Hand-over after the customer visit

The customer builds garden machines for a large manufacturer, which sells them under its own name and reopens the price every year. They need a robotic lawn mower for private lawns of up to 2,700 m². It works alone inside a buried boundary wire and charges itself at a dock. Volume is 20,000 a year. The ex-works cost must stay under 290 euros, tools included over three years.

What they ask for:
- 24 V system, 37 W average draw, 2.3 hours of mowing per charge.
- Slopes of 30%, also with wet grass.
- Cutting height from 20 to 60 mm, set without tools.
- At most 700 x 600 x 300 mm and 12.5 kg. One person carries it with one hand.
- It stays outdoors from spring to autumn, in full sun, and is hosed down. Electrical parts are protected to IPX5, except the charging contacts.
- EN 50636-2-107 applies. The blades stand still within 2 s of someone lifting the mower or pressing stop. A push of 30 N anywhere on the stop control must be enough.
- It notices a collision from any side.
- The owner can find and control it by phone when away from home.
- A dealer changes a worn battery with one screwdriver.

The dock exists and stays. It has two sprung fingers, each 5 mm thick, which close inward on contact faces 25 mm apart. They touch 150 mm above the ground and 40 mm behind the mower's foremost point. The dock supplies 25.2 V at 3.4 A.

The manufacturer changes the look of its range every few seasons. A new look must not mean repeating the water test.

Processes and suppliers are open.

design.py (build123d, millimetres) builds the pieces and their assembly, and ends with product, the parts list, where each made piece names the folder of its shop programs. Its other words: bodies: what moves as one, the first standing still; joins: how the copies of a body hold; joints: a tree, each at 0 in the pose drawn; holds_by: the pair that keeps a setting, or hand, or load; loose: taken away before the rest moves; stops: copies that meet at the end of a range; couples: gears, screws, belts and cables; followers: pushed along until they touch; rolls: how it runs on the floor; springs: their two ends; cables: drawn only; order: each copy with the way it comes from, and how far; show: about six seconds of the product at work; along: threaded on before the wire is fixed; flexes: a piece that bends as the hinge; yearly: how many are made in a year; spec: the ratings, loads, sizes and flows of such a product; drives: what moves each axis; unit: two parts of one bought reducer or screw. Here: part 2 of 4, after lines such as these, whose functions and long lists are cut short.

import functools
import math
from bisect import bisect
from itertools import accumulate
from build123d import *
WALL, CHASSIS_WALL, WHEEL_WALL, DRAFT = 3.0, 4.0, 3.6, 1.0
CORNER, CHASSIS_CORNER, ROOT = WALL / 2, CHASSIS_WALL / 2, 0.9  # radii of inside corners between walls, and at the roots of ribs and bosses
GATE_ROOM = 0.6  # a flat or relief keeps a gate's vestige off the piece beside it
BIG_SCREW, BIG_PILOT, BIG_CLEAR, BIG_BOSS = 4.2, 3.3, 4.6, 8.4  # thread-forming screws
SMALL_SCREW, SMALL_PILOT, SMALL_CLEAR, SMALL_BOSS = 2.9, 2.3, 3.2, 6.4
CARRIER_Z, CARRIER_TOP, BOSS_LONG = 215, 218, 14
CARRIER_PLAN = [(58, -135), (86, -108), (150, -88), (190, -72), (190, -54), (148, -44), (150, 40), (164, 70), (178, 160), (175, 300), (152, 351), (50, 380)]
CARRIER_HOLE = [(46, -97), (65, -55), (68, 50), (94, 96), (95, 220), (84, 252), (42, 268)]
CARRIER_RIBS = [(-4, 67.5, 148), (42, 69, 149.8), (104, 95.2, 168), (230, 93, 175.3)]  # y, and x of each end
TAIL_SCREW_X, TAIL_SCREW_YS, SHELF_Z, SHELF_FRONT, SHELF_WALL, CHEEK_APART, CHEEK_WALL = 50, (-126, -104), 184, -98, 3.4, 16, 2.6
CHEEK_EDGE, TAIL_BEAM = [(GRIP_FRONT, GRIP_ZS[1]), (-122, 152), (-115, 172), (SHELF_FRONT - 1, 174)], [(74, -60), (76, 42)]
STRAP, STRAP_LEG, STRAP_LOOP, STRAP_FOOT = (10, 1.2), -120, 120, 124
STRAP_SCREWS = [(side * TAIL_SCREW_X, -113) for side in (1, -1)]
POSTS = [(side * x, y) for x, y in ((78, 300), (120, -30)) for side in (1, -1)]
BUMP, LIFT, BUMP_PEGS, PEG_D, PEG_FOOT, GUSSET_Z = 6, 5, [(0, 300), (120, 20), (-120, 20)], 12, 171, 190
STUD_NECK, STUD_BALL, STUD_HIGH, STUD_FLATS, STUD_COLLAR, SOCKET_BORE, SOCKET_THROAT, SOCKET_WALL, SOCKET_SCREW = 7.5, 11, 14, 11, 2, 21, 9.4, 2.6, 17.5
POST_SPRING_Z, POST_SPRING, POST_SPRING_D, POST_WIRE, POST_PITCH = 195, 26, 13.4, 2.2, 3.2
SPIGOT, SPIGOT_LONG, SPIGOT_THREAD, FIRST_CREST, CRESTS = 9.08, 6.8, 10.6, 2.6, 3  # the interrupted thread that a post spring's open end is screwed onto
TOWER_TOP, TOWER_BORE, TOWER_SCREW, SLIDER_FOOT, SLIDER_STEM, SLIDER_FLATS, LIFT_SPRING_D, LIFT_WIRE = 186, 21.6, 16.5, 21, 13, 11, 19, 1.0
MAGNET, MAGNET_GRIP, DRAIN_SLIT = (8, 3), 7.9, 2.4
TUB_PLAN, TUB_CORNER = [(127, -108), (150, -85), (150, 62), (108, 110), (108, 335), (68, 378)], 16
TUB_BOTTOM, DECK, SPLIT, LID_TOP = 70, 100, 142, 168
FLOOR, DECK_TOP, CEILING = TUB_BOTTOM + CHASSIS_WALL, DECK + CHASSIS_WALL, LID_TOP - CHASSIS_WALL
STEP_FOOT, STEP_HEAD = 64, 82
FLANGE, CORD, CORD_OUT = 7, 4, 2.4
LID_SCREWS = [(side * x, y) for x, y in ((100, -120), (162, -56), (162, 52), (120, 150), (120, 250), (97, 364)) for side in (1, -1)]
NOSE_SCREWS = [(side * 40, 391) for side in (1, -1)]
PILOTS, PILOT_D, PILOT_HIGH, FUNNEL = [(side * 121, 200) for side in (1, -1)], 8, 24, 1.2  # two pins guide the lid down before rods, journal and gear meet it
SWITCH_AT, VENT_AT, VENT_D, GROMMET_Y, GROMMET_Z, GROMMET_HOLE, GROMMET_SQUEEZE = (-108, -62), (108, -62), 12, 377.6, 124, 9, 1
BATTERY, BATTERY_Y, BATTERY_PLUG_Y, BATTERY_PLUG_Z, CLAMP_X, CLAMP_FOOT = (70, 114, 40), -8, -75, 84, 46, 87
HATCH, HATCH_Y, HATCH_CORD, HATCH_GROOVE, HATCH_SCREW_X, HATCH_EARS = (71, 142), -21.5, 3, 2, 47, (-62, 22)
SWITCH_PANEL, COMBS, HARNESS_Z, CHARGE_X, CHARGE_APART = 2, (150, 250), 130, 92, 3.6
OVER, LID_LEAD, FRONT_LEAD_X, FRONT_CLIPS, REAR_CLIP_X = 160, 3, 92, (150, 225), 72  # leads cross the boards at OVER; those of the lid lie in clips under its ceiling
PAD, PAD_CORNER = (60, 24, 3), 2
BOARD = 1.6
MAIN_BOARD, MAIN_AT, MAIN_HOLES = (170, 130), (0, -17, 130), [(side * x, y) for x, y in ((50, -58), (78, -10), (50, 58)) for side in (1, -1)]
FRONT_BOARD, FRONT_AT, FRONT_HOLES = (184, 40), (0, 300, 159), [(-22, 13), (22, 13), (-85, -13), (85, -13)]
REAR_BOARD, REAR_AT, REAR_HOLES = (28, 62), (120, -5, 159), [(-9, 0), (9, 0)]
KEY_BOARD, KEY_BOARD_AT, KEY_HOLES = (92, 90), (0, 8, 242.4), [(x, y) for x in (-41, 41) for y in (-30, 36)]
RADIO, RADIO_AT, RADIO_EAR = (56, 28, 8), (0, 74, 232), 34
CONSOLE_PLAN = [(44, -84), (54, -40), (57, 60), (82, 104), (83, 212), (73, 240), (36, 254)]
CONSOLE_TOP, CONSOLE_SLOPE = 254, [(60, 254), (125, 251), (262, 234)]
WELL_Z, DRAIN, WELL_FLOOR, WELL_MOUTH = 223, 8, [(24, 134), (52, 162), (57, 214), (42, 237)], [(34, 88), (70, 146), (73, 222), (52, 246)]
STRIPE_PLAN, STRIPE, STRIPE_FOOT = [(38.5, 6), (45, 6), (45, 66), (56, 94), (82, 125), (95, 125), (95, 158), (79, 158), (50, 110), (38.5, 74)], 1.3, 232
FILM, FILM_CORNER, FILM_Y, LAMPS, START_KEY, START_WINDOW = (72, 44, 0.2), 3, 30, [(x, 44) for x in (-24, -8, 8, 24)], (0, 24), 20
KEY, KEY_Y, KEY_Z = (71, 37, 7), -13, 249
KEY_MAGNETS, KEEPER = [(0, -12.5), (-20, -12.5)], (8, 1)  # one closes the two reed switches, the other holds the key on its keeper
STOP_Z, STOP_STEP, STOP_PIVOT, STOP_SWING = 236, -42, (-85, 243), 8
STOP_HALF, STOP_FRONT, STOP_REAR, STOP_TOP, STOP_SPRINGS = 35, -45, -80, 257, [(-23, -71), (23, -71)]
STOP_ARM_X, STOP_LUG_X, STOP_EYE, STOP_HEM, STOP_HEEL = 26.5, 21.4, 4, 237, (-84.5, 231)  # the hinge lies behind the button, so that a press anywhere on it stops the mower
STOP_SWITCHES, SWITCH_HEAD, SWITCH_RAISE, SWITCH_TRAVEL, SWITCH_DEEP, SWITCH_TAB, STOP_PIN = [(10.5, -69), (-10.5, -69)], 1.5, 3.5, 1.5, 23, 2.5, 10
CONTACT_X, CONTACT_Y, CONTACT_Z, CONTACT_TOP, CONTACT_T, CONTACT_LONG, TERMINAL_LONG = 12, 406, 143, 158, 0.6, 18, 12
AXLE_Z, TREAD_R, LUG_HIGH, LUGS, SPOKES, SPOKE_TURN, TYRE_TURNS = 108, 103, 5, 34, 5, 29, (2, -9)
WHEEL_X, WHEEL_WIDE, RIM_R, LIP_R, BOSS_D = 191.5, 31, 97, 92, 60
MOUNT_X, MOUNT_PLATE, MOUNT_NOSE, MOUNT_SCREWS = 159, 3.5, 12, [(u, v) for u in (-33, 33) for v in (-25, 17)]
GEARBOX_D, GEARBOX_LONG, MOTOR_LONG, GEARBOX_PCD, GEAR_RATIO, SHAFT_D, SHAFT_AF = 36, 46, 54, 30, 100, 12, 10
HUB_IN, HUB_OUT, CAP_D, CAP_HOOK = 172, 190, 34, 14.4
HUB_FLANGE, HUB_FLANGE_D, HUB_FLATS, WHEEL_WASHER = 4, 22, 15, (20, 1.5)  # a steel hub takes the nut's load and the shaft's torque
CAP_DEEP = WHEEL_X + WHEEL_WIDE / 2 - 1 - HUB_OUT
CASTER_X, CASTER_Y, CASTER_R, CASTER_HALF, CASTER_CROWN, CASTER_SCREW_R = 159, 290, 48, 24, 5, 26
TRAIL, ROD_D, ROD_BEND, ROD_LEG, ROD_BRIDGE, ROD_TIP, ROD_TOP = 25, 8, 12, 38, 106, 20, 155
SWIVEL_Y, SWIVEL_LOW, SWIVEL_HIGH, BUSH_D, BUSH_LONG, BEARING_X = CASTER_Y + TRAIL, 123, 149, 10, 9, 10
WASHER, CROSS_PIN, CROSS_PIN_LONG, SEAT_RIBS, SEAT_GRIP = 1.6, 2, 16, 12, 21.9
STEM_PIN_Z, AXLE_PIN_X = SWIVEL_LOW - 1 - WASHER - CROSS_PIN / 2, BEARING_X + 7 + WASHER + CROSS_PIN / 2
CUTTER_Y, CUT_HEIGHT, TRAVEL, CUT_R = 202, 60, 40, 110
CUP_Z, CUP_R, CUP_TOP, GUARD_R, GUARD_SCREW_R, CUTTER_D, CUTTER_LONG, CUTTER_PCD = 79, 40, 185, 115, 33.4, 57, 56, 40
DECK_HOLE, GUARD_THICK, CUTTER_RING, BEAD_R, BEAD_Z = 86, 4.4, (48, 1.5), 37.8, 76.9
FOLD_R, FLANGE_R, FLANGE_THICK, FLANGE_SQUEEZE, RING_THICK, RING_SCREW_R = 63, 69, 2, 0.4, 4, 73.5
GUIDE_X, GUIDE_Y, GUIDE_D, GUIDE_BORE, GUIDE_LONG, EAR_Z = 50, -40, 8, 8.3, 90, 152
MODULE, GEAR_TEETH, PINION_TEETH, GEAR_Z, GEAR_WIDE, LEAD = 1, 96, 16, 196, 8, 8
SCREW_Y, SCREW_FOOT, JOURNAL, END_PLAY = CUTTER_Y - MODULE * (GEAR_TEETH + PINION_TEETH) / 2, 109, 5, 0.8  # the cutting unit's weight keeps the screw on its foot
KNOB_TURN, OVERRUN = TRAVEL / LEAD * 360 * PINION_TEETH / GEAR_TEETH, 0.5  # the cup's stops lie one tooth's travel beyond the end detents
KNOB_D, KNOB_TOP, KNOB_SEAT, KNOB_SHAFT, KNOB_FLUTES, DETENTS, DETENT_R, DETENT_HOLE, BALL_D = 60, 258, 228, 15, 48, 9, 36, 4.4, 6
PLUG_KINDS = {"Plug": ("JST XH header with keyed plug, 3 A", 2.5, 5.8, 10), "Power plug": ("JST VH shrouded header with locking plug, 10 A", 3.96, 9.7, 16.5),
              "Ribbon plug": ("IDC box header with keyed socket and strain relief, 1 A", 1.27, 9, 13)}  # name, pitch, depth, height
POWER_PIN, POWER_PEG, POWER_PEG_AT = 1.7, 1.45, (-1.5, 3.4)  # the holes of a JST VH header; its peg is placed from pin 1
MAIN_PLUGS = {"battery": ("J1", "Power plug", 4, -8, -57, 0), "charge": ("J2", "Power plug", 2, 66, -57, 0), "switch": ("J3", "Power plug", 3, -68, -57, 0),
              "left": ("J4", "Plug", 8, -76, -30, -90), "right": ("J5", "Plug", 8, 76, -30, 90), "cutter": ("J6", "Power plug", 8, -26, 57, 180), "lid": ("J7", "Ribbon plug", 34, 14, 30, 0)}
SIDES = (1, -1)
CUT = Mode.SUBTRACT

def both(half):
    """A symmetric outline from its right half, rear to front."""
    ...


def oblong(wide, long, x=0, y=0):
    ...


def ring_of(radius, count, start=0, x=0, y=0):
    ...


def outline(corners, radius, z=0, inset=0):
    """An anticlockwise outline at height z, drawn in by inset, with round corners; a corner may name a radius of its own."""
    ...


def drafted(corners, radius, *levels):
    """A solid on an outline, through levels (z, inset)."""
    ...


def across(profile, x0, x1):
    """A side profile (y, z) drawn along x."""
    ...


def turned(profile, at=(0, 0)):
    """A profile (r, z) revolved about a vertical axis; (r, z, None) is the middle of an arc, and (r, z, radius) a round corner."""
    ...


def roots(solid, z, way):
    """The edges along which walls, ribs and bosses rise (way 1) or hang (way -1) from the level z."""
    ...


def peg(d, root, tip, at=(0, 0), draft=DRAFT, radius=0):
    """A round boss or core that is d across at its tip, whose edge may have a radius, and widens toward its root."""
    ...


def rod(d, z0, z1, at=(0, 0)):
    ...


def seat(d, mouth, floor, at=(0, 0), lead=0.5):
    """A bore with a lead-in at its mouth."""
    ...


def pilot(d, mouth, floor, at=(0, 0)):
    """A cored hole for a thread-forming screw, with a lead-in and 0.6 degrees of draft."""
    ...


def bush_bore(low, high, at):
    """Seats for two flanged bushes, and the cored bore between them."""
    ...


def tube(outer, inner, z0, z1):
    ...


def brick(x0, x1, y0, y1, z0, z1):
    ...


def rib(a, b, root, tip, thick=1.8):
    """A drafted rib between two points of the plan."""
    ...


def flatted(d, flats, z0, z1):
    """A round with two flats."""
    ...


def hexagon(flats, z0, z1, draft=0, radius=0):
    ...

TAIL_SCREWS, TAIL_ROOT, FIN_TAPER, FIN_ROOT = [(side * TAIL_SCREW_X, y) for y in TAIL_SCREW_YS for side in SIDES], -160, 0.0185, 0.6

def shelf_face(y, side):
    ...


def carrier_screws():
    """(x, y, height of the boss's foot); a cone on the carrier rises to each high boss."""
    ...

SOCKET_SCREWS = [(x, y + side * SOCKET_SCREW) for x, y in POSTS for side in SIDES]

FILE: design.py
def peg_gussets(at):
    """Crossed ribs that take a collision off the root of a peg."""
    x, y = at
    ends = (((0, 269.6), (0, 378.2)), ((-57.6, y), (57.6, y))) if x == 0 else (((x, CARRIER_RIBS[0][0]), (x, CARRIER_RIBS[1][0])), ((x * 0.86, y), (x * 1.235, y)))
    cone = turned([(0, GUSSET_Z), (10, GUSSET_Z), (52 if x == 0 else 23, CARRIER_Z - 6), (90, CARRIER_Z - 6), (90, CARRIER_TOP), (0, CARRIER_TOP)], at)
    return [rib(a, b, CARRIER_Z + 1, GUSSET_Z - 1) & cone for a, b in ends]


def tail_beam(side):
    """A deep rib that leads the handle's load from the tail's bosses forward, past the rear post."""
    path, low = [(side * x, y) for x, y in [*((TAIL_SCREW_X, y) for y in TAIL_SCREW_YS), *TAIL_BEAM]], SHELF_Z + 4
    depth = across([(-140, low), (TAIL_BEAM[0][1], low), (TAIL_BEAM[1][1] + 2, CARRIER_Z - 6), (TAIL_BEAM[1][1] + 2, CARRIER_TOP), (-140, CARRIER_TOP)], -100, 100)
    return [solid & depth for solid in (*(rib(a, b, CARRIER_Z + 1, low - 1, 2) for a, b in zip(path, path[1:])), peg(3, CARRIER_Z + 1, low - 1, path[2]))]


def make_shell_carrier():
    plan, hole, feet = both(CARRIER_PLAN), both(CARRIER_HOLE), [(at, shelf_face(at[1], 1)) for at in TAIL_SCREWS]
    with BuildPart() as carrier:
        add(drafted(plan, 8, (CARRIER_Z - 7, 0.2), (CARRIER_TOP, 0)))
        add(drafted(plan, 8, (CARRIER_Z - 8, 2.2), (CARRIER_Z, 2.4)), mode=CUT)
        add(drafted(hole, 12, (CARRIER_Z - 7, -2.1), (CARRIER_Z + 1, -2.3)))
        add(drafted(hole, 12, (CARRIER_Z - 8, -0.2), (CARRIER_TOP + 1, 0)), mode=CUT)
        add([rib((side * a, y), (side * b, y), CARRIER_Z + 1, CARRIER_Z - 6.5) for side in SIDES for y, a, b in CARRIER_RIBS] + [rib((side * 58, 263), (side * 58, 376.5), CARRIER_Z + 1, CARRIER_Z - 6.5) for side in SIDES])
        add([peg(SMALL_BOSS, CARRIER_Z + 1, CARRIER_Z - 7, at) for at in SOCKET_SCREWS])
        add([peg(PEG_D, CARRIER_Z + 1, PEG_FOOT, at, 0.55) for at in BUMP_PEGS] + [peg(BIG_BOSS, CARRIER_Z + 1, foot, at, 0.55) for at, foot in feet])
        add([gusset for at in BUMP_PEGS for gusset in peg_gussets(at)] + [beam for side in SIDES for beam in tail_beam(side)])
        fillet(roots(carrier.part, CARRIER_Z, -1), ROOT)
        add([rod(SOCKET_BORE + 2, CARRIER_Z - 1, CARRIER_TOP + 1, at) for at in POSTS] + [pilot(SMALL_PILOT, CARRIER_TOP, CARRIER_TOP - 8, at) for at in SOCKET_SCREWS], mode=CUT)
        add([core for at in BUMP_PEGS for core in (peg(7, CARRIER_TOP + 1, PEG_FOOT + 6, at, 0.55), seat(MAGNET[0] + 0.1, PEG_FOOT, PEG_FOOT + MAGNET[1], at, 0.3))], mode=CUT)
        add([core for at, foot in feet for core in (pilot(BIG_PILOT, foot, foot + 12, at), peg(4, CARRIER_TOP + 1, foot + 14, at, 0.55))], mode=CUT)
        add([peg(14, CARRIER_Z + 1, top, (x, y), 2) for x, y, top in carrier_screws() if top > CARRIER_TOP])
        fillet(roots(carrier.part, CARRIER_TOP, 1), CORNER)
        add([peg(9.4, CARRIER_Z - 1, top - WALL, (x, y), 2) for x, y, top in carrier_screws() if top > CARRIER_TOP], mode=CUT)
        add([rod(BIG_CLEAR, top - WALL - 1, top + 1, (x, y)) for x, y, top in carrier_screws()], mode=CUT)
    return carrier.part


STUD_Z, POST_TURNS = POST_SPRING_Z + POST_SPRING, (POST_SPRING - POST_WIRE) / POST_PITCH
SOCKET_CENTRE, SOCKET_SEAT = STUD_Z + STUD_HIGH - CARRIER_TOP, STUD_BALL / 2 + 0.15
FINGER_TIP = SOCKET_CENTRE - math.sqrt(STUD_BALL ** 2 - SOCKET_THROAT ** 2) / 2 - 0.15


def socket_bridge(profile):
    """A strip across the socket, out of this turned profile. Its sides lean 3.5 degrees, as the core shuts on the cavity there."""
    half = [(5, 0), (2.7, FINGER_TIP), (1.9, SOCKET_CENTRE + 10)]
    return turned(profile) & Rot(0, 0, 90) * across(both(half), -20, 20)


def socket_core():
    """The cone that leads the ball in, and its seat under the bridge."""
    bore, r, centre = SOCKET_BORE / 2, SOCKET_SEAT, SOCKET_CENTRE - 0.15
    cone = turned([(0, -1), (bore, -1), (bore, WALL), (SOCKET_THROAT / 2, FINGER_TIP), (0, FINGER_TIP)])
    return cone + socket_bridge([(0, WALL), (bore, WALL), (r + 0.1, FINGER_TIP), (r, centre), (r * math.sqrt(0.5), centre + r * math.sqrt(0.5), None), (0, centre + r)])


def make_post_socket():
    """The stud's ball swivels under a bridge, and two leaning fingers snap in below it: about 50 N on and 85 N off."""
    bore, throat, centre, tip, t = SOCKET_BORE / 2, SOCKET_THROAT / 2, SOCKET_CENTRE, FINGER_TIP, SOCKET_WALL
    root, r = [(bore + t + 0.3, 1), (bore + t + 0.3, WALL)], SOCKET_SEAT + t
    fingers = turned([(bore, 1), *root, (throat + t, tip + 0.8), (throat + 0.5, tip + 0.8), (throat, tip), (bore, WALL)])
    with BuildPart() as socket:
        add(drafted(both([(6, -22), (15, -8), (15, 8), (6, 22)]), 5, (0, 0), (WALL, 0.05)))
        add(socket_bridge([(0, 1), *root, (r + 0.2, tip + 0.5), (r, centre), (r * math.sqrt(0.5), centre + r * math.sqrt(0.5), None), (0, centre + r)]))
        add(fingers & across(both([(5.8, 0), (2.8, tip + 1)]), -20, 20))
        add([socket_core()] + [rod(SMALL_CLEAR, -1, 4, (0, side * SOCKET_SCREW)) for side in SIDES], mode=CUT)
    return socket.part


def stud_core():
    return peg(3.6, -40, STUD_HIGH + 2, draft=0.55)


def spigot_thread(shoulder, way):
    """Crests, half a pitch apart, that lie between the coils of a post spring."""
    ridge = turned([(SPIGOT / 2 - 0.2, -1), (SPIGOT_THREAD / 2, -0.35), (SPIGOT_THREAD / 2, 0.35), (SPIGOT / 2 - 0.2, 1)]) & brick(0, 6, -2.8, 2.8, -1, 1)
    lean = Rot(math.degrees(math.atan(POST_PITCH / (math.pi * SPIGOT_THREAD))), 0, 0)
    return [Pos(0, 0, shoulder + way * (FIRST_CREST + k * POST_PITCH / 2)) * Rot(0, 0, 180 * k) * lean * ridge for k in range(CRESTS)]


def make_ball_stud():
    """A spanner on its hexagon screws it into the spring. The corners are rounded, and stay clear of the socket when a bump tilts the stud."""
    ball, neck, end = STUD_BALL / 2, STUD_NECK / 2, -SPIGOT_LONG - 1
    with BuildPart() as stud:
        add(turned([(0, end), (SPIGOT / 2 - 0.6, end), (SPIGOT / 2, end + 0.7), (SPIGOT / 2, 1), (neck, 1), (neck, STUD_HIGH - math.sqrt(ball ** 2 - neck ** 2)), (ball, STUD_HIGH, None), (0, STUD_HIGH + ball)]))
        add(hexagon(STUD_FLATS, 0, STUD_COLLAR, radius=CORNER))
        add(spigot_thread(0, -1))
        add(stud_core(), mode=CUT)
    return stud.part


def slider_core():
    """It leaves six crush ribs, which grip the magnet."""
    shoulder, r, deep = POST_SPRING_Z - LID_TOP, MAGNET[0] / 2 + 0.2, MAGNET[1]
    crush = across([(r + 0.2, 0), (r + 0.2, deep), (MAGNET_GRIP / 2, deep), (MAGNET_GRIP / 2, 0.6)], -0.5, 0.5)
    core = turned([(0, -40), (SLIDER_FOOT / 2 - ROOT, -40), (SLIDER_FOOT / 2 - ROOT, 0), (r + 0.3, 0), (r, 0.3), (r, deep), (3.6, deep), (3.4, shoulder - 3), (2.4, shoulder - 3), (2.3, shoulder + 5), (0, shoulder + 5)])
    return core - [Rot(0, 0, 60 * k) * crush for k in range(6)]


def make_post_slider():
    """The flats on its stem run in the cap and hold it while the spring is screwed on; the flat on its foot takes the gate."""
    stop, shoulder = TOWER_TOP - LIFT - LID_TOP, POST_SPRING_Z - LID_TOP
    end = shoulder + SPIGOT_LONG + 1
    with BuildPart() as slider:
        add(turned([(0, 0), (SLIDER_FOOT / 2 - ROOT, 0), (SLIDER_FOOT / 2, ROOT), (SLIDER_FOOT / 2, WALL), (7.6, WALL), (7.5, stop), (SPIGOT / 2, stop), (SPIGOT / 2, end - 0.7), (SPIGOT / 2 - 0.6, end), (0, end)]))
        add(Rot(0, 0, 90) * flatted(SLIDER_STEM, SLIDER_FLATS, stop, shoulder))
        add(spigot_thread(shoulder, 1))
        add([slider_core(), drafted([(0, SLIDER_FOOT / 2 - GATE_ROOM), (6, SLIDER_FOOT / 2 - GATE_ROOM - 0.1), (6, SLIDER_FOOT), (-6, SLIDER_FOOT), (-6, SLIDER_FOOT / 2 - GATE_ROOM - 0.1)], 0, (-1, 0), (WALL + 1, 0))], mode=CUT)
    return slider.part


def make_post_cap():
    flat = SLIDER_FLATS + 0.3
    with BuildPart() as cap:
        add(drafted(both([(6, -21), (14, -8), (14, 8), (6, 21)]), 5, (0, 0), (WALL, 0)))
        add(peg(18, 1, 7))
        add([peg(SLIDER_STEM + 0.3, -1, 7.1, draft=0.55) & drafted(oblong(flat, 20), 0, (-1, -0.08), (7.1, 0))] + [rod(SMALL_CLEAR, -1, 4, (0, side * TOWER_SCREW)) for side in SIDES], mode=CUT)
    return cap.part


# ---------------------------------------------------------------- chassis
def axle_frame(side, x):
    """Z runs outward along the rear axle from x, and Y points up."""
    return Location(Plane((side * x, 0, AXLE_Z), x_dir=(0, side, 0), z_dir=(side, 0, 0)))


def under_deck(rise):
    return across([(STEP_FOOT - 6 - rise * 0.6, TUB_BOTTOM - 10 + rise / 3), (STEP_HEAD - rise * 0.6, DECK + rise), (400, DECK + rise), (400, 50), (STEP_FOOT - 6 - rise * 0.6, 50)], -200, 200)


def necks(z0, z1, thick):
    """Webs from the lid's screws and pilots to the flange."""
    rim = outline(both(TUB_PLAN), TUB_CORNER, 0, 1.5 - FLANGE)
    return [rib(at, tuple(rim.closest_points((*at, 0))[0])[:2], z0, z1, thick) for at in LID_SCREWS + NOSE_SCREWS + PILOTS]


EARS = [(side * GUIDE_X, GUIDE_Y) for side in SIDES]
GUIDES = [(x, CUTTER_Y + y) for x, y in EARS]
GUIDE_FOOT, GUIDE_HEAD = EAR_Z - TRAVEL - OVERRUN, CUP_TOP + OVERRUN
RING_SCREWS = ring_of(RING_SCREW_R, 6, 30)
MAIN_POSTS = [(MAIN_AT[0] + x, MAIN_AT[1] + y) for x, y in MAIN_HOLES]
CLAMP_SCREWS = [(side * CLAMP_X, BATTERY_Y) for side in SIDES]
HATCH_PLAN, HATCH_SCREWS = oblong(*HATCH, 0, HATCH_Y), [(side * HATCH_SCREW_X, y) for y in HATCH_EARS for side in SIDES]
MOUNT_PLAN = oblong(82, 58, 0, -4)


@functools.cache
def caster_bracket():
    """The right one. It stands outside the seal."""
    swivel, under = (CASTER_X, SWIVEL_Y), SPLIT - CHASSIS_WALL
    with BuildPart() as bracket:
        add(drafted([(x, SWIVEL_Y + y) for x, y in [(104, -44), (111, -44), (CASTER_X + 10, -7), (CASTER_X + 10, 9), (111, 20), (104, 20)]], 0, (under, 0.1), (SPLIT, 0)))
        add([rib(swivel, (106.5, SWIVEL_Y + reach), under + 0.5, SWIVEL_LOW + 1, 2.4) for reach in (-34, 12)])
        add(turned([(0, SWIVEL_LOW), (8, SWIVEL_LOW), (8.25, SPLIT), (8, SWIVEL_HIGH), (0, SWIVEL_HIGH)], swivel))
        fillet(roots(bracket.part, under, -1), CHASSIS_WALL / 5)
        add(bush_bore(SWIVEL_LOW, SWIVEL_HIGH, swivel), mode=CUT)
    return bracket.part

@functools.cache
def plain_tub():
    plan, floor, deck, ledge = both(TUB_PLAN), FLOOR, DECK_TOP, SPLIT - 7
    with BuildPart() as tub:
        add(drafted(plan, TUB_CORNER, (TUB_BOTTOM, 6), (TUB_BOTTOM + 4, 2), (SPLIT - 2, 0)))
        add(under_deck(0), mode=CUT)
        fillet(roots(tub.part, DECK, -1), CHASSIS_CORNER)
        add(drafted(plan, TUB_CORNER, (ledge, 0.2 - FLANGE), (SPLIT, -FLANGE)))
        fillet(roots(tub.part, ledge, -1), CORNER)
        add([peg(BIG_BOSS + 1, SPLIT, SPLIT - 16, at) for at in LID_SCREWS + NOSE_SCREWS])
        add([solid for x, y in STRAP_SCREWS for solid in (peg(BIG_BOSS, SPLIT, STRAP_FOOT, (x, y)), rib((x, y), (x, y + 6), SPLIT, STRAP_FOOT + 1, 5))])
        add(necks(SPLIT, ledge, 4))
        add([turned([(0, SPLIT - 1), (PILOT_D / 2, SPLIT - 1), (PILOT_D / 2 - 0.15, SPLIT + 14), (1.5, SPLIT + PILOT_HIGH), (0, SPLIT + PILOT_HIGH)], at) for at in PILOTS] + [peg(PILOT_D + 2, SPLIT, ledge, at) for at in PILOTS])
        add([peg(3.4, ledge - 1, SPLIT + 12, at, 0.6) for at in PILOTS], mode=CUT)
        add([caster_bracket(), caster_bracket().mirror(Plane.YZ)])
        add(drafted(plan, TUB_CORNER, (floor, 8), (floor + 2, 6), (SPLIT + 1, CHASSIS_WALL - 0.2)) - under_deck(CHASSIS_WALL), mode=CUT)
        add(drafted(plan, TUB_CORNER, (SPLIT - CORD, -4.5), (SPLIT + 1, -4.7)) - drafted(plan, TUB_CORNER, (SPLIT - CORD - 1, -0.3), (SPLIT + 2, -0.1)), mode=CUT)
        fillet(roots(tub.part, SPLIT - CORD, 1), ROOT)
        # Cutting unit: the feet of guide rods and lead screw, and blind bosses and a groove for the bellows' flange
        add([peg(11, DECK + 1, SCREW_FOOT, (0, SCREW_Y)), *(peg(14, DECK + 1, GUIDE_FOOT, at) for at in GUIDES), *(peg(SMALL_BOSS, DECK + 1, deck + 5, (x, CUTTER_Y + y)) for x, y in RING_SCREWS)])
        add([rib((side * x, STEP_HEAD + 6), (side * x, end), DECK + 1, deck + 12, 2.2) for side in SIDES for x, end in ((74, 366), (27, 145))] + [rib((side * 27, 258), (side * 27, 375), DECK + 1, deck + 12, 2.2) for side in SIDES])
        add([rib((-104.5, y), (104.5, y), DECK + 1, deck + 11, 2.2) for y in (122, 265, 326)])
        add([rib((side * 37.5, y), (side * 146, y), floor - 1, floor + 9, 2.2) for side in SIDES for y in (-75, -46, 41)] + [rib((side * 88, -103.5), (side * 88, 56), floor - 1, floor + 10, 2.2) for side in SIDES])
        # Combs hold the charge wires along the wall
        add([rib((CHARGE_X - 6, y), (104.5, y), DECK + 1, HARNESS_Z + 5) for y in COMBS])
        fillet(roots(tub.part, deck, 1), ROOT)
        add([peg(DECK_HOLE, deck + 1, DECK - 1, (0, CUTTER_Y)), seat(JOURNAL + 0.2, SCREW_FOOT, deck, (0, SCREW_Y)), *(seat(GUIDE_D + 0.1, GUIDE_FOOT, deck, at) for at in GUIDES)], mode=CUT)
        add([Pos(0, CUTTER_Y) * tube(2 * FLANGE_R - 1.6, 2 * FLANGE_R - 6.4, DECK - 1, DECK + 1), *(pilot(SMALL_PILOT, DECK, DECK + 7, (x, CUTTER_Y + y)) for x, y in RING_SCREWS)], mode=CUT)
        add([drafted(oblong(2, 6, CHARGE_X + side * CHARGE_APART / 2, y), 0, (HARNESS_Z - 1, 0), (HARNESS_Z + 6, -0.1)) for side in SIDES for y in COMBS], mode=CUT)
        # The battery's hatch with its collar, and cored posts for the main board
        add([drafted(HATCH_PLAN, 4, (floor - 1, -3), (floor + 12, -2.8)), *(peg(BIG_BOSS, floor - 1, TUB_BOTTOM + 14, at) for at in HATCH_SCREWS)])
        add([drafted(HATCH_PLAN, 4, (TUB_BOTTOM - 1, -0.2), (floor + 13, 0)), *(pilot(BIG_PILOT, TUB_BOTTOM, TUB_BOTTOM + 11, at) for at in HATCH_SCREWS)], mode=CUT)
        add([peg(BIG_BOSS, floor - 1, CLAMP_FOOT, at) for at in CLAMP_SCREWS] + [turned([(0, floor - 1), (6, floor - 1), (5, MAIN_AT[2] - 13), (3.3, MAIN_AT[2] - 10), (3.2, MAIN_AT[2]), (0, MAIN_AT[2])], at) for at in MAIN_POSTS])
        fillet(roots(tub.part, floor, 1), ROOT)
        add([peg(5, TUB_BOTTOM - 1, MAIN_AT[2] - 15, at) for at in MAIN_POSTS] + [pilot(SMALL_PILOT, MAIN_AT[2], MAIN_AT[2] - 12, at) for at in MAIN_POSTS], mode=CUT)
        add([pilot(BIG_PILOT, CLAMP_FOOT, floor, at) for at in CLAMP_SCREWS] + [pilot(BIG_PILOT, SPLIT, SPLIT - 14, at) for at in LID_SCREWS + NOSE_SCREWS] + [pilot(BIG_PILOT, STRAP_FOOT, STRAP_FOOT + 12, at) for at in STRAP_SCREWS], mode=CUT)
        add([drafted(oblong(19.4, 13, *SWITCH_AT), 0, (TUB_BOTTOM - 1, 0), (floor + 1, 0)), drafted(oblong(27, 21, *SWITCH_AT), 3, (TUB_BOTTOM - 1, -0.2), (floor - SWITCH_PANEL, 0)), rod(VENT_D, TUB_BOTTOM - 1, floor + 1, VENT_AT)], mode=CUT)
    return tub.part


PAD_ROOT = 147.3 - MOUNT_X
GROMMET = Location((0, GROMMET_Y, GROMMET_Z), (90, 0, 0))


def grommet_pin():
    return GROMMET * rod(GROMMET_HOLE, -60, CHASSIS_WALL + 1)


def make_tub():
    with BuildPart() as tub:
        add(plain_tub())
        add(grommet_pin(), mode=CUT)
        for frame in (axle_frame(side, MOUNT_X) for side in SIDES):
            add(frame * (drafted(MOUNT_PLAN, 7, (PAD_ROOT, -0.2), (0, 0)) - drafted(MOUNT_PLAN, 7, (PAD_ROOT - 1, 2.2), (1, 1.9))))
            add([frame * peg(d, PAD_ROOT, 0, at) for d, at in [(GEARBOX_D + 9, (0, 0)), *((BIG_BOSS + 1, at) for at in MOUNT_SCREWS)]])
            fillet(tub.edges(Select.NEW), ROOT)
            add(frame * rib((0, 21), (0, 24), PAD_ROOT, 0, 11))
            add([frame * peg(GEARBOX_D + 1, 1, -20, draft=0.55), *(frame * pilot(BIG_PILOT, 0, -10.4, at) for at in MOUNT_SCREWS)], mode=CUT)
    return tub.part


def make_battery_cover():
    """It carries the battery on three ribs, and the sealing cord in a groove round its rim."""
    top, inside = TUB_BOTTOM, TUB_BOTTOM - HATCH_GROOVE
    rear, front = (BATTERY_Y + way * BATTERY[1] / 2 for way in (-1, 1))
    with BuildPart() as cover:
        add(drafted(HATCH_PLAN, 4, (inside - WALL, -6), (inside - WALL + 1, -6.9), (top, -7)))
        add([drafted(oblong(2 * HATCH_SCREW_X + 12, 12, 0, y), 5, (top - WALL, 0.1), (top, 0)) for y in HATCH_EARS])
        add([drafted(HATCH_PLAN, 4, (inside, 0.1), (top + 1, 0)), drafted(HATCH_PLAN, 4, (inside, -5.1), (top + 1, -5.2)) - drafted(HATCH_PLAN, 4, (inside - 1, -1.95), (top + 2, -1.8))], mode=CUT)
        add([rib((x, rear - 1.5), (x, front - 2), inside - 1, FLOOR) for x in (-24, 0, 24)] + [rib((-30, rear - 1.5), (30, rear - 1.5), inside - 1, FLOOR + 5)])
        add([rod(BIG_CLEAR, inside - WALL, top + 1, at) for at in HATCH_SCREWS], mode=CUT)
    return cover.part


def console(inset, drop=None, radius=0):
    """The console's body, smaller all round by inset; radius rounds the edges of its roof."""
    top = [(y, z - inset) for y, z in [(STOP_STEP + inset, CONSOLE_TOP), *CONSOLE_SLOPE]]
    walls = drafted(both(CONSOLE_PLAN), 12, (drop or LID_TOP - 2, inset - 3.5), (242 - inset / 4, inset), (CONSOLE_TOP + 2 - inset / 4, inset + 6))
    roof = across([(-100, STOP_Z - inset), (STOP_STEP - 0.4 + inset, STOP_Z - inset), *top, (262, 100), (-100, 100)], -100, 100)
    body = walls & roof
    if radius:
        body = body.fillet(radius, [line for line in new_edges(walls, roof, combined=body) if abs(line.center().Y - top[0][0]) > 0.5])
    well = Solid.make_loft([outline(both(WELL_FLOOR), 10, WELL_Z - inset, -inset * 0.6), outline(both(WELL_MOUTH), 12, CONSOLE_TOP + 2 - inset, -inset * 0.6), outline(both(WELL_MOUTH), 12, CONSOLE_TOP + 5, -inset * 0.6 - 1)], ruled=True)
    drain = drafted(oblong(DRAIN, 40, 0, WELL_FLOOR[-1][1] + 13), 0, (WELL_Z - inset, -inset), (CONSOLE_TOP + 5, -inset - 0.6))  # rain runs out of the knob's well here
    well, drain = (hollow.fillet(CORNER, hollow.edges().group_by(Axis.Z)[0]) for hollow in (well, drain))
    dished = body - well
    return (dished.fillet(radius, new_edges(body, well, combined=dished)) if radius else dished) - drain


def stripe(side, inset):
    """The skin of the console under a red stripe."""
    return drafted([(side * x, y) for x, y in STRIPE_PLAN[::side]], 0, (STRIPE_FOOT + inset, inset), (CONSOLE_TOP + 4, inset)) - console(STRIPE)


def stop_pins():
    return [Location(Plane((0, *STOP_PIVOT), z_dir=(side, 0, 0))) * rod(2.95, 15, 250) for side in SIDES]


KEY_BOARD_SCREWS = [(KEY_BOARD_AT[0] + x, KEY_BOARD_AT[1] + y) for x, y in KEY_HOLES]
FRONT_BOARD_SCREWS = [(FRONT_AT[0] - x, FRONT_AT[1] + y) for x, y in FRONT_HOLES]
REAR_BOARD_SCREWS = [(side * REAR_AT[0] - x, REAR_AT[1] + y) for side in SIDES for x, y in REAR_HOLES]
RADIO_SCREWS = [(side * RADIO_EAR, RADIO_AT[1]) for side in SIDES]
LID_CLIPS = [Pos(FRONT_LEAD_X, y) for y in FRONT_CLIPS] + [Pos(side * REAR_CLIP_X, REAR_AT[1]) * Rot(0, 0, 90) for side in SIDES]
TOWER_SCREWS = [(x, y + side * TOWER_SCREW) for x, y in POSTS for side in SIDES]
DETENT_AT, KEEPER_AT = (0, CUTTER_Y - DETENT_R), (KEY_MAGNETS[1][0], KEY_Y + KEY_MAGNETS[1][1])
GEAR_TOP, WELL_UNDER = GEAR_Z + GEAR_WIDE, WELL_Z - WALL


@functools.cache
def plain_lid():
    plan, knob, ceiling, key_board = both(TUB_PLAN), (0, CUTTER_Y), CEILING, KEY_BOARD_AT[2] + BOARD
    pocket = oblong(KEY[0], KEY[1], 0, KEY_Y)
    with BuildPart() as room:
        add(drafted(plan, TUB_CORNER, (SPLIT - 2, CHASSIS_WALL - 0.2), (ceiling, CHASSIS_WALL + 0.8)))
        fillet(room.edges().group_by(Axis.Z)[-1], CHASSIS_CORNER)
        add(console(WALL, ceiling - 3, CORNER))
        add([drafted(oblong(2, 7, side * STOP_LUG_X, STOP_PIVOT[0] + WALL), 0, (ceiling - 3, -0.7), (STOP_Z - WALL, 0)) for side in SIDES])  # cores out the stop button's lugs
        add(drafted(pocket, 4, (KEY_Z - 2.4, -2.6), (CONSOLE_TOP, -2.8)), mode=CUT)
        add([peg(12.6, 245, GUIDE_HEAD, at, 0.55) - peg(6.3, GUIDE_HEAD - 1, 246, at, 0.7) for at in GUIDES], mode=CUT)
        add([peg(d, WELL_UNDER + 4, GEAR_TOP + play, at) for d, at, play in ((KNOB_SHAFT + 5.5, knob, 0.3), (JOURNAL + 5, (0, SCREW_Y), END_PLAY), (BALL_D + 4.5, DETENT_AT, 0.3))], mode=CUT)
        add([peg(SMALL_BOSS, root, tip, at) for spots, root, tip in ((KEY_BOARD_SCREWS, CONSOLE_TOP, key_board), (RADIO_SCREWS, CONSOLE_TOP, RADIO_AT[2] + RADIO[2]), (FRONT_BOARD_SCREWS + REAR_BOARD_SCREWS, LID_TOP, FRONT_AT[2])) for at in spots], mode=CUT)
        clip = rib((-4.5, 0), (4.5, 0), LID_TOP, OVER - 4, 2.4) - drafted(oblong(LID_LEAD - 0.1, 6), 0, (OVER - 5, -0.1), (OVER + LID_LEAD / 2, 0))
        add([place * clip for place in LID_CLIPS], mode=CUT)
    with BuildPart() as lid:
        add(drafted(plan, TUB_CORNER, (SPLIT, -FLANGE), (SPLIT + 9, 0.2 - FLANGE)))
        add(drafted(plan, TUB_CORNER, (SPLIT + WALL, -4.4), (SPLIT + 10, -4.6)), mode=CUT)
        add(drafted(plan, TUB_CORNER, (SPLIT + 1, 0), (LID_TOP - 3, 1), (LID_TOP, 4)))
        fillet(roots(lid.part, SPLIT + WALL, 1), CORNER)
        add([rod(BIG_BOSS + 3, SPLIT, SPLIT + WALL, at) for at in LID_SCREWS + NOSE_SCREWS] + [rod(PILOT_D + 7, SPLIT, SPLIT + WALL, at) for at in PILOTS])
        add(necks(SPLIT, SPLIT + WALL, 9))
        add(drafted(plan, TUB_CORNER, (SPLIT - 1.2, -CORD_OUT - 1), (SPLIT + 1, -CORD_OUT - 1)) - drafted(plan, TUB_CORNER, (SPLIT - 2, 1 - CORD_OUT), (SPLIT + 2, 1 - CORD_OUT)))
        add(console(0))
        fillet(roots(lid.part, STOP_Z, 1), CORNER)
        # The stop button's lugs rise along the console's rear wall
        add([drafted(oblong(6, 7, side * STOP_LUG_X, STOP_PIVOT[0]), 0, (LID_TOP - 1, -0.8), (STOP_PIVOT[1] + 2, 0), (STOP_PIVOT[1] + STOP_EYE, 0.8)) for side in SIDES])
        add(room.part, mode=CUT)
        fillet(roots(lid.part, WELL_UNDER, -1), ROOT)
        add([stripe(side, 0) for side in SIDES], mode=CUT)
        # Post towers, and the rings that limit the shell's float; a slit drains each
        add([peg(TOWER_BORE + 5, LID_TOP - 1, TOWER_TOP, at) for at in POSTS] + [peg(SMALL_BOSS + 1, LID_TOP - 1, TOWER_TOP, at) for at in TOWER_SCREWS] + [peg(PEG_D + 2 * BUMP + 5, LID_TOP - 1, LID_TOP + 12, at) for at in BUMP_PEGS])
        fillet(roots(lid.part, LID_TOP, 1), CORNER)
        add([peg(TOWER_BORE - 0.2, TOWER_TOP + 1, LID_TOP, at, 0.55, ROOT) for at in POSTS] + [pilot(SMALL_PILOT, TOWER_TOP, LID_TOP, at) for at in TOWER_SCREWS] + [peg(PEG_D + 2 * BUMP, LID_TOP + 13, LID_TOP, at, 0.55, CORNER) for at in BUMP_PEGS], mode=CUT)
        add([Pos(*at) * Rot(0, 0, -45 if at[0] >= 0 else 225) * drafted(oblong(8, DRAIN_SLIT, 13), 0, (LID_TOP, 0), (TOWER_TOP + 1, -0.25)) for at in POSTS + BUMP_PEGS], mode=CUT)
        # Height knob: bearing with its O-ring seat, dial ticks, and the seats of rods, screw and detent
        add(peg(KNOB_SHAFT + 8, WELL_Z - 1, KNOB_SEAT, knob))
        add([peg(KNOB_SHAFT + 0.2, GEAR_TOP - 1, KNOB_SEAT, knob, 0.55), seat(KNOB_SHAFT + 3.3, KNOB_SEAT, KNOB_SEAT - 2.6, knob, 0.3)], mode=CUT)
        add([Pos(*knob) * Rot(0, 0, -90 - k * KNOB_TURN / (DETENTS - 1)) * brick(31.5, 34.5, -0.6, 0.6, WELL_Z - 0.4, WELL_Z + 1) for k in range(DETENTS)], mode=CUT)
        add([seat(GUIDE_D + 0.1, GUIDE_HEAD, DECK_TOP + GUIDE_LONG + 0.5, at, FUNNEL) for at in GUIDES], mode=CUT)
        add([seat(JOURNAL + 0.2, GEAR_TOP + END_PLAY, WELL_UNDER, (0, SCREW_Y), FUNNEL), peg(BALL_D + 0.15, GEAR_TOP, WELL_UNDER, DETENT_AT, 0.55)], mode=CUT)
        # Keypad, key pocket, and the seats of the stop button's switches and springs
        add([drafted(oblong(*FILM[:2], 0, FILM_Y), FILM_CORNER, (CONSOLE_TOP - FILM[2], -0.2), (CONSOLE_TOP + 1, -0.2)), drafted(pocket, 4, (KEY_Z, -0.3), (CONSOLE_TOP + 1, -0.45))], mode=CUT)
        add(drafted(oblong(KEY[0] + 2 * GATE_ROOM, 4, 0, KEY_Y), 0, (KEY_Z, -0.3), (CONSOLE_TOP + 1, -0.45)), mode=CUT)
        add([rod(d, CONSOLE_TOP - 4, CONSOLE_TOP, at) for d, at in [(START_WINDOW, START_KEY), *((4, at) for at in LAMPS)]], mode=CUT)
        add([rod(KEEPER[0] + 0.1, KEY_Z - KEEPER[1], KEY_Z + 1, KEEPER_AT), *(rod(12.2, STOP_Z - WALL - 1, STOP_Z + 1, at) for at in STOP_SWITCHES)], mode=CUT)
        add([peg(4.4, STOP_Z - 1, STOP_Z + 4, at) for at in STOP_SPRINGS])
        add([pilot(SMALL_PILOT, tip, tip + deep, at) for spots, tip, deep in ((KEY_BOARD_SCREWS, key_board, 7), (RADIO_SCREWS, RADIO_AT[2] + RADIO[2], 9), (FRONT_BOARD_SCREWS + REAR_BOARD_SCREWS, FRONT_AT[2], 7)) for at in spots], mode=CUT)
        add([rod(BIG_CLEAR, SPLIT - 1, SPLIT + 4, at) for at in LID_SCREWS + NOSE_SCREWS], mode=CUT)
        add([rod(PILOT_D + 0.2, SPLIT - 1, SPLIT + 4, PILOTS[0]), drafted(oblong(PILOT_D + 1.6, PILOT_D + 0.2, *PILOTS[1]), PILOT_D / 2, (SPLIT - 1, 0), (SPLIT + 4, 0))], mode=CUT)
    return lid.part


def make_lid():
    with BuildPart() as lid:
        add(plain_lid())
        add(stop_pins(), mode=CUT)
    return lid.part


@functools.cache
def make_right_stripe():
    with BuildPart() as inlay:
        add(stripe(1, 0.2))
        add(console(0), mode=Mode.INTERSECT)
    return inlay.part


def make_left_stripe():
    with BuildPart() as inlay:
        add(make_right_stripe().mirror(Plane.YZ))
    return inlay.part


def make_keypad_film():
    with BuildPart() as film:
        with BuildSketch():
            RectangleRounded(*FILM[:2], FILM_CORNER)
        extrude(amount=FILM[2])
    return film.part


def make_safety_key():
    plan, grip = oblong(*KEY[:2]), oblong(52, 20, 0, 3)
    with BuildPart() as key:
        add(drafted(plan, 4, (0, 0), (KEY[2] - 1, 0.15), (KEY[2], 1)))
        add(drafted(plan, 4, (-1, 2), (KEY[2] - 2, 2.15)) - drafted(grip, 5, (1, -1), (KEY[2], -2)), mode=CUT)
        add(drafted(grip, 5, (3, 1.5), (KEY[2] + 1, -0.2)), mode=CUT)
        fillet(roots(key.part, KEY[2] - 2, -1) + roots(key.part, 3, 1), ROOT)
        add([peg(9, KEY[2] - 1.5, 0, at) - drafted(grip, 5, (2.5, 1), (KEY[2] + 1, -0.7)) for at in KEY_MAGNETS])
        add([*(seat(6.1, 0, 3, at, 0.3) for at in KEY_MAGNETS), *(peg(4.8, 2, KEY[2] - 2, at) for at in KEY_MAGNETS)], mode=CUT)
    return key.part


def button_pins():
    return [Location(Plane((0, *STOP_PIVOT), z_dir=(side, 0, 0))) * rod(3.2, 22, 90) for side in SIDES]


@functools.cache
def plain_stop_button():
    """A notched blade over each switch lands on its head when the plunger has made its whole stroke; the hem stays clear of the lid.
    Two arms reach back to the hinge, and the springs hold their heels against the console's rear wall."""
    plan, wall, head = oblong(2 * STOP_HALF, STOP_FRONT - STOP_REAR, 0, (STOP_FRONT + STOP_REAR) / 2), 2.4, STOP_Z + SWITCH_HEAD
    back, knee, nose = STOP_PIVOT[0] - STOP_EYE, STOP_PIVOT[0] + 1.5, STOP_FRONT + 2
    hem = STOP_HEM + (nose - knee) * math.tan(math.radians(STOP_SWING))
    arm = lambda side, front: oblong(WALL, front - back, side * STOP_ARM_X, (front + back) / 2)
    released = Pos(0, *STOP_PIVOT) * Rot(STOP_SWING, 0, 0) * Pos(0, -STOP_PIVOT[0], -STOP_PIVOT[1])
    with BuildPart() as button:
        add(drafted(plan, 6, (STOP_Z, 0), (STOP_TOP - 4, 0.4), (STOP_TOP - 1.5, 1.4), (STOP_TOP, 4.5)))
        add(drafted(plan, 6, (STOP_Z - 1, wall), (STOP_TOP - 4.5, wall + 0.4), (STOP_TOP - wall, wall + 2.5)), mode=CUT)
        add([drafted(arm(side, STOP_REAR + wall / 2), 0, (STOP_HEM, 0), (STOP_PIVOT[1] + STOP_EYE, 0.15)) for side in SIDES])
        add(across([(knee, STOP_HEM), (nose, hem), (nose, STOP_Z - 1), (knee, STOP_Z - 1)], -40, 40), mode=CUT)
        add([drafted(arm(side, STOP_HEEL[0] + 0.1), 0, (STOP_HEEL[1], 0.1), (STOP_HEM, 0)) for side in SIDES])
        add([peg(4.4, STOP_TOP - 1, STOP_TOP - 6, at) for at in STOP_SPRINGS])
        for x, y in STOP_SWITCHES:
            switch = brick(x - 8, x + 8, y - 5, y + 5, STOP_Z - 5, head) + brick(x - 4.8, x + 4.8, y - 5, y + 5, head, STOP_Z + SWITCH_RAISE - SWITCH_TRAVEL)
            add(rib((x - 6.6, y + 0.6), (x + 6.6, y + 0.6), STOP_TOP - 1, head) - released * switch)
    return button.part


def make_stop_button():
    with BuildPart() as button:
        add(plain_stop_button())
        add(button_pins(), mode=CUT)
    return button.part


def make_stop_shield():
    """Glued to the console behind the stop button, it keeps hands off the arms and off the bevel beside the hinge."""
    hinge, arms, lip = STOP_PIVOT[0], STOP_PIVOT[1] + STOP_EYE + 1.2, STOP_TOP + 0.3
    hood = [(hinge - 9, arms), (hinge + 4, arms), (hinge + 4.1, lip), (hinge + 8.4, lip), (hinge + 8.4, lip + 2), (hinge + 1.8, lip + 2), (hinge + 1.7, arms + 2.2), (hinge - 9, arms + 2.2)]
    with BuildPart() as shield:
        add(across(hood, -40, 40) & drafted(oblong(72, 20, 0, hinge + 5), 3, (arms - 1, 0), (lip + 3, 0.2)))
        add(drafted(oblong(34, 4.6, 0, hinge - 0.5), 0, (STOP_Z - 16, 0.3), (arms + 1, 0)))
        add(console(0), mode=CUT)
    return shield.part


CONTACT_SCREWS = [(side * (CONTACT_X - 6), CONTACT_Y) for side in SIDES]


def make_contact_holder():
    """Tabs, screws and terminals hang dry under its roof, with a wall between the poles."""
    base, tongue, front = SPLIT + WALL, oblong(2 * CONTACT_X - 0.6, 26, 0, CONTACT_Y), CONTACT_Y + CONTACT_LONG / 2 + 0.3
    with BuildPart() as holder:
        add(drafted(both([(46, 386), (46, 397), (24, 397), (17, 396)]), 2, (base, 0), (base + WALL, 0)))
        add(drafted(tongue, 3, (base - 12, 0), (base, -0.2), (CONTACT_TOP - 1.6, 0), (CONTACT_TOP, 1.6)))
        add(drafted(oblong(40, 40, 0, front - 20), 0, (base - 13, -0.15), (base, 0)), mode=CUT)
        add([rib((side * 21, 392), (side * 21, 408), base, tip, thick) for side in SIDES for tip, thick in ((base - 18, 2.6), (CONTACT_TOP + 5, 2.6))])
        add(drafted(tongue, 3, (base - 13, 2.2), (CONTACT_TOP - 2.6, 2.5)), mode=CUT)
        add([peg(SMALL_BOSS + 1, CONTACT_TOP - 1, CONTACT_Z, at) for at in CONTACT_SCREWS] + [rib((0, CONTACT_Y - 12), (0, CONTACT_Y + 11.5), CONTACT_TOP - 2, base - 11.5, 1.4)])
        add([pilot(SMALL_PILOT, CONTACT_Z, CONTACT_Z + 10, at) for at in CONTACT_SCREWS] + [rod(BIG_CLEAR, base - 1, base + 4, at) for at in NOSE_SCREWS], mode=CUT)
    return holder.part


CONTACT_BEND, CONTACT_TAB, CONTACT_DROP = 1.8, 9.5, CONTACT_TOP - CONTACT_Z


def make_charge_contact():
    """Its origin lies in the screw hole, on the face that bears on the holder."""
    inside, t, r = CONTACT_X - CONTACT_SCREWS[0][0], CONTACT_T, CONTACT_BEND
    with BuildPart() as contact:
        with BuildSketch(Plane.XZ) as section:
            Polygon((inside - CONTACT_TAB, 0), (inside, 0), (inside, -CONTACT_DROP), (inside + t, -CONTACT_DROP), (inside + t, t), (inside - CONTACT_TAB, t), align=None)
            fillet(section.vertices().sort_by_distance((inside, 0, 0))[0], r)
            fillet(section.vertices().sort_by_distance((inside + t, t, 0))[0], r + t)
        extrude(amount=CONTACT_LONG / 2, both=True)
        add(rod(SMALL_CLEAR, -1, 1), mode=CUT)
    return contact.part


def make_battery_clamp():
    top, half = FLOOR + BATTERY[2] + PAD[2] - 1, BATTERY[0] / 2 + 1
    strap = [(half + 2.5, CLAMP_FOOT), (CLAMP_X + 7, CLAMP_FOOT), (CLAMP_X + 7, CLAMP_FOOT + WALL), (half + 5.2, CLAMP_FOOT + WALL), (half + WALL, top + 1), (half + 1, top + WALL)]
    with BuildPart() as clamp:
        with BuildSketch(Plane.XZ):
            Polygon(*strap, *[(-x, z) for x, z in strap[::-1]], (-half, top), (half, top), align=None)
        extrude(amount=15, both=True)
        add(drafted(oblong(140, 26), 0, (CLAMP_FOOT - 1, 0), (top + 5, 0.6)), mode=Mode.INTERSECT)
        add([rod(BIG_CLEAR, CLAMP_FOOT - 1, CLAMP_FOOT + 4, (x, 0)) for x, _ in CLAMP_SCREWS], mode=CUT)
    return clamp.part


def circuit_board(size, holes, plugs=()):
    """Of the parts' holes it shows the large ones, for the pins and the peg of each power plug."""
    with BuildPart() as board:
        with BuildSketch():
            RectangleRounded(*size, 3)
            with Locations(*holes):
                Circle(SMALL_CLEAR / 2, mode=CUT)
            for _, kind, ways, x, y, turn in (spec for spec in plugs if spec[1] == "Power plug"):
                pitch = PLUG_KINDS[kind][1]
                with Locations(Location((x, y), turn)):
                    with GridLocations(pitch, 0, ways, 1):
                        Circle(POWER_PIN / 2, mode=CUT)
                    with Locations((POWER_PEG_AT[0] - (ways - 1) * pitch / 2, POWER_PEG_AT[1])):
                        Circle(POWER_PEG / 2, mode=CUT)
        extrude(amount=BOARD)
    return board.part


def make_main_board():
    return circuit_board(MAIN_BOARD, MAIN_HOLES, MAIN_PLUGS.values())


def make_sensor_board():
    return circuit_board(FRONT_BOARD, FRONT_HOLES)


def make_rear_sensor_board():
    return circuit_board(REAR_BOARD, REAR_HOLES)


def make_keypad_board():
    return circuit_board(KEY_BOARD, KEY_HOLES)


# ---------------------------------------------------------------- drive wheels (z runs outward along the axle)
GEARBOX_SCREWS = ring_of(GEARBOX_PCD / 2, 4, 45)
SEAL_Z, MOUNT_RING, BOSS_END = 5, 39.5, 20


def make_motor_mount():
    with BuildPart() as mount:
        add(drafted(MOUNT_PLAN, 7, (0, 0), (MOUNT_PLATE, 0.1)))
        add(peg(BOSS_D, 0, BOSS_END) - peg(BOSS_D - 5.6, BOSS_END + 1, MOUNT_PLATE))
        add(peg(27.5, 1, MOUNT_NOSE))
        fillet(roots(mount.part, MOUNT_PLATE, 1), CORNER)
        add([peg(7.4, 1, MOUNT_NOSE, at) for at in GEARBOX_SCREWS])
        add([seat(22.1, 0, 2.4), rod(SHAFT_D + 2, 2, SEAL_Z + 1), seat(21.9, MOUNT_NOSE, SEAL_Z), tube(MOUNT_RING + 4.4, MOUNT_RING - 0.6, -1, 1.5)], mode=CUT)
        add([peg(3.15, MOUNT_NOSE + 1, -1, at, 0.6) for at in GEARBOX_SCREWS] + [rod(BIG_CLEAR, -1, 5, at) for at in MOUNT_SCREWS], mode=CUT)
    return mount.part

def make_wheel():
    """Its origin lies in the middle of the tread."""
    half, hub_in, hub_out, cap, dish, wall, boss = WHEEL_WIDE / 2, HUB_IN + HUB_FLANGE - WHEEL_X, HUB_OUT - WHEEL_X, CAP_D / 2, 6, WHEEL_WALL, BOSS_D / 2
    face, pocket, spokes = half - 1, [(35, -6), (83, -14), (83, 14), (35, 6)], [Rot(0, 0, -90 + 360 * k / SPOKES) for k in range(SPOKES)]
    with BuildPart() as wheel:
        add(turned([(0, -half + 0.5), (RIM_R - 0.3, -half + 0.5), (RIM_R, 0), (RIM_R - 0.3, face - 1), (LIP_R, face - 1), (LIP_R - 0.1, face + 0.5), (88, face + 0.5), (85, face - 1.5), (73, dish), (34, dish), (28, face), (cap + 0.1, face), (cap - 0.1, hub_out, ROOT), (0, hub_out)]))
        add([turn * (drafted(pocket, 4, (dish - 1, -4.4), (face - 0.3, -3.4)) - drafted(pocket, 4, (dish - 2, 0.4), (face + 1, 0))) for turn in spokes])
        fillet(roots(wheel.part, dish, 1), 1.2)
        add(turned([(0, -half), (RIM_R - wall, -half), (RIM_R - wall - 0.4, face - wall - 1, wall / 2), (87.5, face - wall - 1, wall / 2), (74.5, dish - wall), (32.8, dish - wall), (26.6, face - wall), (cap + WALL, face - wall, wall / 2), (cap + 2.6, hub_out - wall), (0, hub_out - wall)]), mode=CUT)
        add([peg(HUB_FLANGE_D - 0.6, hub_out - 1, hub_in), turned([(boss - 2.5, 5 - half), (boss, 5 - half), (boss + 0.25, dish + 1), (boss - 2.8, face - 2.5)])])
        add([turn * Rot(0, 0, 180 / SPOKES) * (rib((boss - 1.5, 0), (RIM_R - 2, 0), face - 2, -half + 6) - turned([(31, dish - 1), (74, dish - 1), (86, face - 3), (RIM_R, face - 3), (RIM_R, half), (26, half)])) for turn in spokes] + [turn * rib((10, 0), (cap + 1.5, 0), hub_out - 1, -half + 1.5) for turn in spokes])
        add([hexagon(HUB_FLATS - 0.06, hub_in - 1, hub_out + 1), drafted(ring_of(HUB_FLATS / math.sqrt(3), 6), 0, (hub_in, -0.8), (hub_in + 0.9, 0.1))], mode=CUT)
        add([brick(side * (CAP_HOOK - 3.2), side * (CAP_HOOK + 0.2), -2.3, 2.3, hub_out - wall - 0.1, hub_out + 1) for side in SIDES], mode=CUT)
    return wheel.part


def make_wheel_hub():
    """Its origin lies in the face that bears on the shaft's shoulder."""
    with BuildPart() as hub:
        add([rod(HUB_FLANGE_D, 0, HUB_FLANGE), hexagon(HUB_FLATS, HUB_FLANGE, HUB_OUT - HUB_IN)])
        add(drafted(ring_of(HUB_FLATS / math.sqrt(3), 6), 0, (HUB_FLANGE, -0.5), (HUB_FLANGE + 0.5, 0)))
        add(hexagon(SHAFT_AF + 0.06, -1, HUB_OUT - HUB_IN + 1), mode=CUT)
    return hub.part


def make_tyre():
    half = WHEEL_WIDE / 2
    face = half - 1
    lug = lambda r, wide, z: [(r, -wide, z), (r, wide, z)]
    with BuildPart() as tyre:
        add(turned([(RIM_R - 0.3, -half + 0.5), (RIM_R + 0.5, -half), (TREAD_R - 1.2, -half), (TREAD_R - 0.2, -half + 1), (TREAD_R, 0), (TREAD_R - 0.2, face), (TREAD_R - 1.2, half), (LIP_R, half), (LIP_R, face - 1), (RIM_R - 0.3, face - 1), (RIM_R, 0)]))
        for k in range(LUGS):
            row, top = 1 - 2 * (k % 2), TREAD_R + LUG_HIGH
            ends = [Wire.make_polygon(lug(TREAD_R - 1, foot, z) + lug(r, crest, z)[::-1]) for z, foot, crest, r in ((0, 3.6, 2.6, top), (row * (half - 1.2), 2.8, 1.7, top - 0.2))]
            add(Rot(0, 0, -90 + 360 * k / LUGS) * Solid.make_loft(ends, ruled=True))
    return tyre.part


def cap_windows():
    return [brick(side * (CAP_HOOK - 0.8), side * 60, -3.2, 3.2, -CAP_DEEP - 10, -2) for side in SIDES]


def hub_cap(barb):
    """Two legs hook behind the floor of the wheel's hub. A flat on the skirt takes the gate, and a blade to prise the cap off."""
    r, flat, catch = CAP_D / 2, CAP_D / 2 - GATE_ROOM, -CAP_DEEP - WHEEL_WALL - 0.05
    leg = [(CAP_HOOK - 2.4, -1), (CAP_HOOK - 2.1, catch - 3.4), (CAP_HOOK - 0.4, catch - 3.4), *[(CAP_HOOK + barb, catch - 1), (CAP_HOOK + barb, catch - 0.35), (CAP_HOOK, catch)] * bool(barb), (CAP_HOOK, -1)]
    with BuildPart() as cap:
        add(turned([(0, 0), (r - 1, 0), (r - 0.1, -1), (r - 0.3, -CAP_DEEP, ROOT), (r - 2.1, -CAP_DEEP), (r - 2.3, -2, 1), (0, -2)]))
        add(across([(flat - 0.3, -CAP_DEEP - 1), (r, -CAP_DEEP - 1), (r, 1), (flat - 0.2, 1), (flat - 0.1, -1)], -r, r), mode=CUT)
        if barb:
            add(cap_windows(), mode=CUT)
        add([Rot(0, 0, turn) * (across(leg, -3, 3) & drafted(oblong(3.7, 2 * CAP_D), 0, (catch - 4, 0), (0, -0.3))) for turn in (90, -90)])
        fillet(roots(cap.part, -2, -1).sort_by_distance((0, 0, 0))[:2], ROOT)
    return cap.part


def make_hub_cap():
    return hub_cap(0.8)


# ---------------------------------------------------------------- casters
CASTER_SCREWS = ring_of(CASTER_SCREW_R, 3, -90)


def caster_half(outer):
    """One half of a front wheel, from its middle plane out along z. The inner half's hub holds both bearings; the outer half closes the wheel."""
    r, half, edge_r, hub, end = CASTER_R, CASTER_HALF, CASTER_R - CASTER_CROWN, 13.7, BEARING_X + 9.5
    with BuildPart() as wheel:
        add(turned([(r - WALL, 0), (r, 0), (r - 0.1, 6), (r - 1.6, 15, None), (edge_r + 0.5, half - 2), (edge_r - 1.5, half), (0, half), (0, half - WALL), (edge_r - 2.6, half - WALL), (r - WALL - 1.4, 14, None), (r - WALL - 0.1, 6)]))
        add([Rot(0, 0, turn) * rib((hub + 1 if outer else hub - 1, 0), (r, 0), half - 2, 2) & turned([(0, 0), (r - 1.5, 0), (r - 2.6, 14), (edge_r - 1.5, half - 1.5), (0, half - 1.5)]) for turn in (-30, 90, 210)])
        if outer:
            add([peg(12.6, half - 1, 0, at) for at in CASTER_SCREWS] + [peg(2 * hub + 4.4, half - 1, 13) - seat(2 * hub + 0.4, 13, half - WALL)])
            fillet(roots(wheel.part, half - WALL, -1), 1.2)
            add([peg(8.6, half + 1, WALL, at) for at in CASTER_SCREWS] + [rod(BIG_CLEAR, -1, 4, at) for at in CASTER_SCREWS], mode=CUT)
            add(turned([(r - WALL - 1, -1), (r - 1.4, -1), (r - 1.5, 1.5), (r - WALL - 1, 1.5)]), mode=CUT)
        else:
            add([peg(2 * hub, half - 1, -end, draft=0.55), *(peg(BIG_BOSS, half - 1, 0, at) for at in CASTER_SCREWS), turned([(r - WALL + 0.2, -1.2), (r - 1.7, -1.2), (r - 1.55, 1), (r - WALL + 0.1, 1)])])
            fillet(roots(wheel.part, half - WALL, -1), 1.2)
            add(turned([(0, -end), (11.8, -end), (11.35, 0.5 - end), (11.2, -BEARING_X), (9.9, -BEARING_X), (9.7, BEARING_X), (11.2, BEARING_X), (11.4, half - 1), (11.8, half), (0, half)]), mode=CUT)
            crush = across([(SEAT_GRIP / 2, BEARING_X - 0.5), (12, BEARING_X - 0.5), (12, BEARING_X + 8.8), (11.5, BEARING_X + 8.8), (SEAT_GRIP / 2, BEARING_X + 6.5)], -0.6, 0.6)
            add([Rot(0, flip, 360 * k / SEAT_RIBS) * crush for flip in (0, 180) for k in range(SEAT_RIBS)])  # ribs grip the 608 bearings and give way where the moulding comes out tight
            add([pilot(BIG_PILOT, 0, half - WALL, at) for at in CASTER_SCREWS], mode=CUT)
    return wheel.part


def make_caster_outer_half():
    return caster_half(True)


def make_caster_inner_half():
    return caster_half(False)


def rod_corners(side):
    """From the axle's tip to the top of the stem, about the swivel's axis on the ground."""
    return [Vector(side * ROD_TIP, -TRAIL, CASTER_R), Vector(-side * ROD_LEG, -TRAIL, CASTER_R), Vector(-side * ROD_LEG, 0, ROD_BRIDGE), Vector(0, 0, ROD_BRIDGE), Vector(0, 0, ROD_TOP)]


def cross_pins(side):
    """The pins behind the thrust washers of axle and stem; each lies on the rod's neutral axis, along its z."""
    return [Location(Plane((-side * AXLE_PIN_X, -TRAIL, CASTER_R), z_dir=(0, -1, 0))), Location(Plane((0, 0, STEM_PIN_Z), z_dir=(side, 0, 0)))]
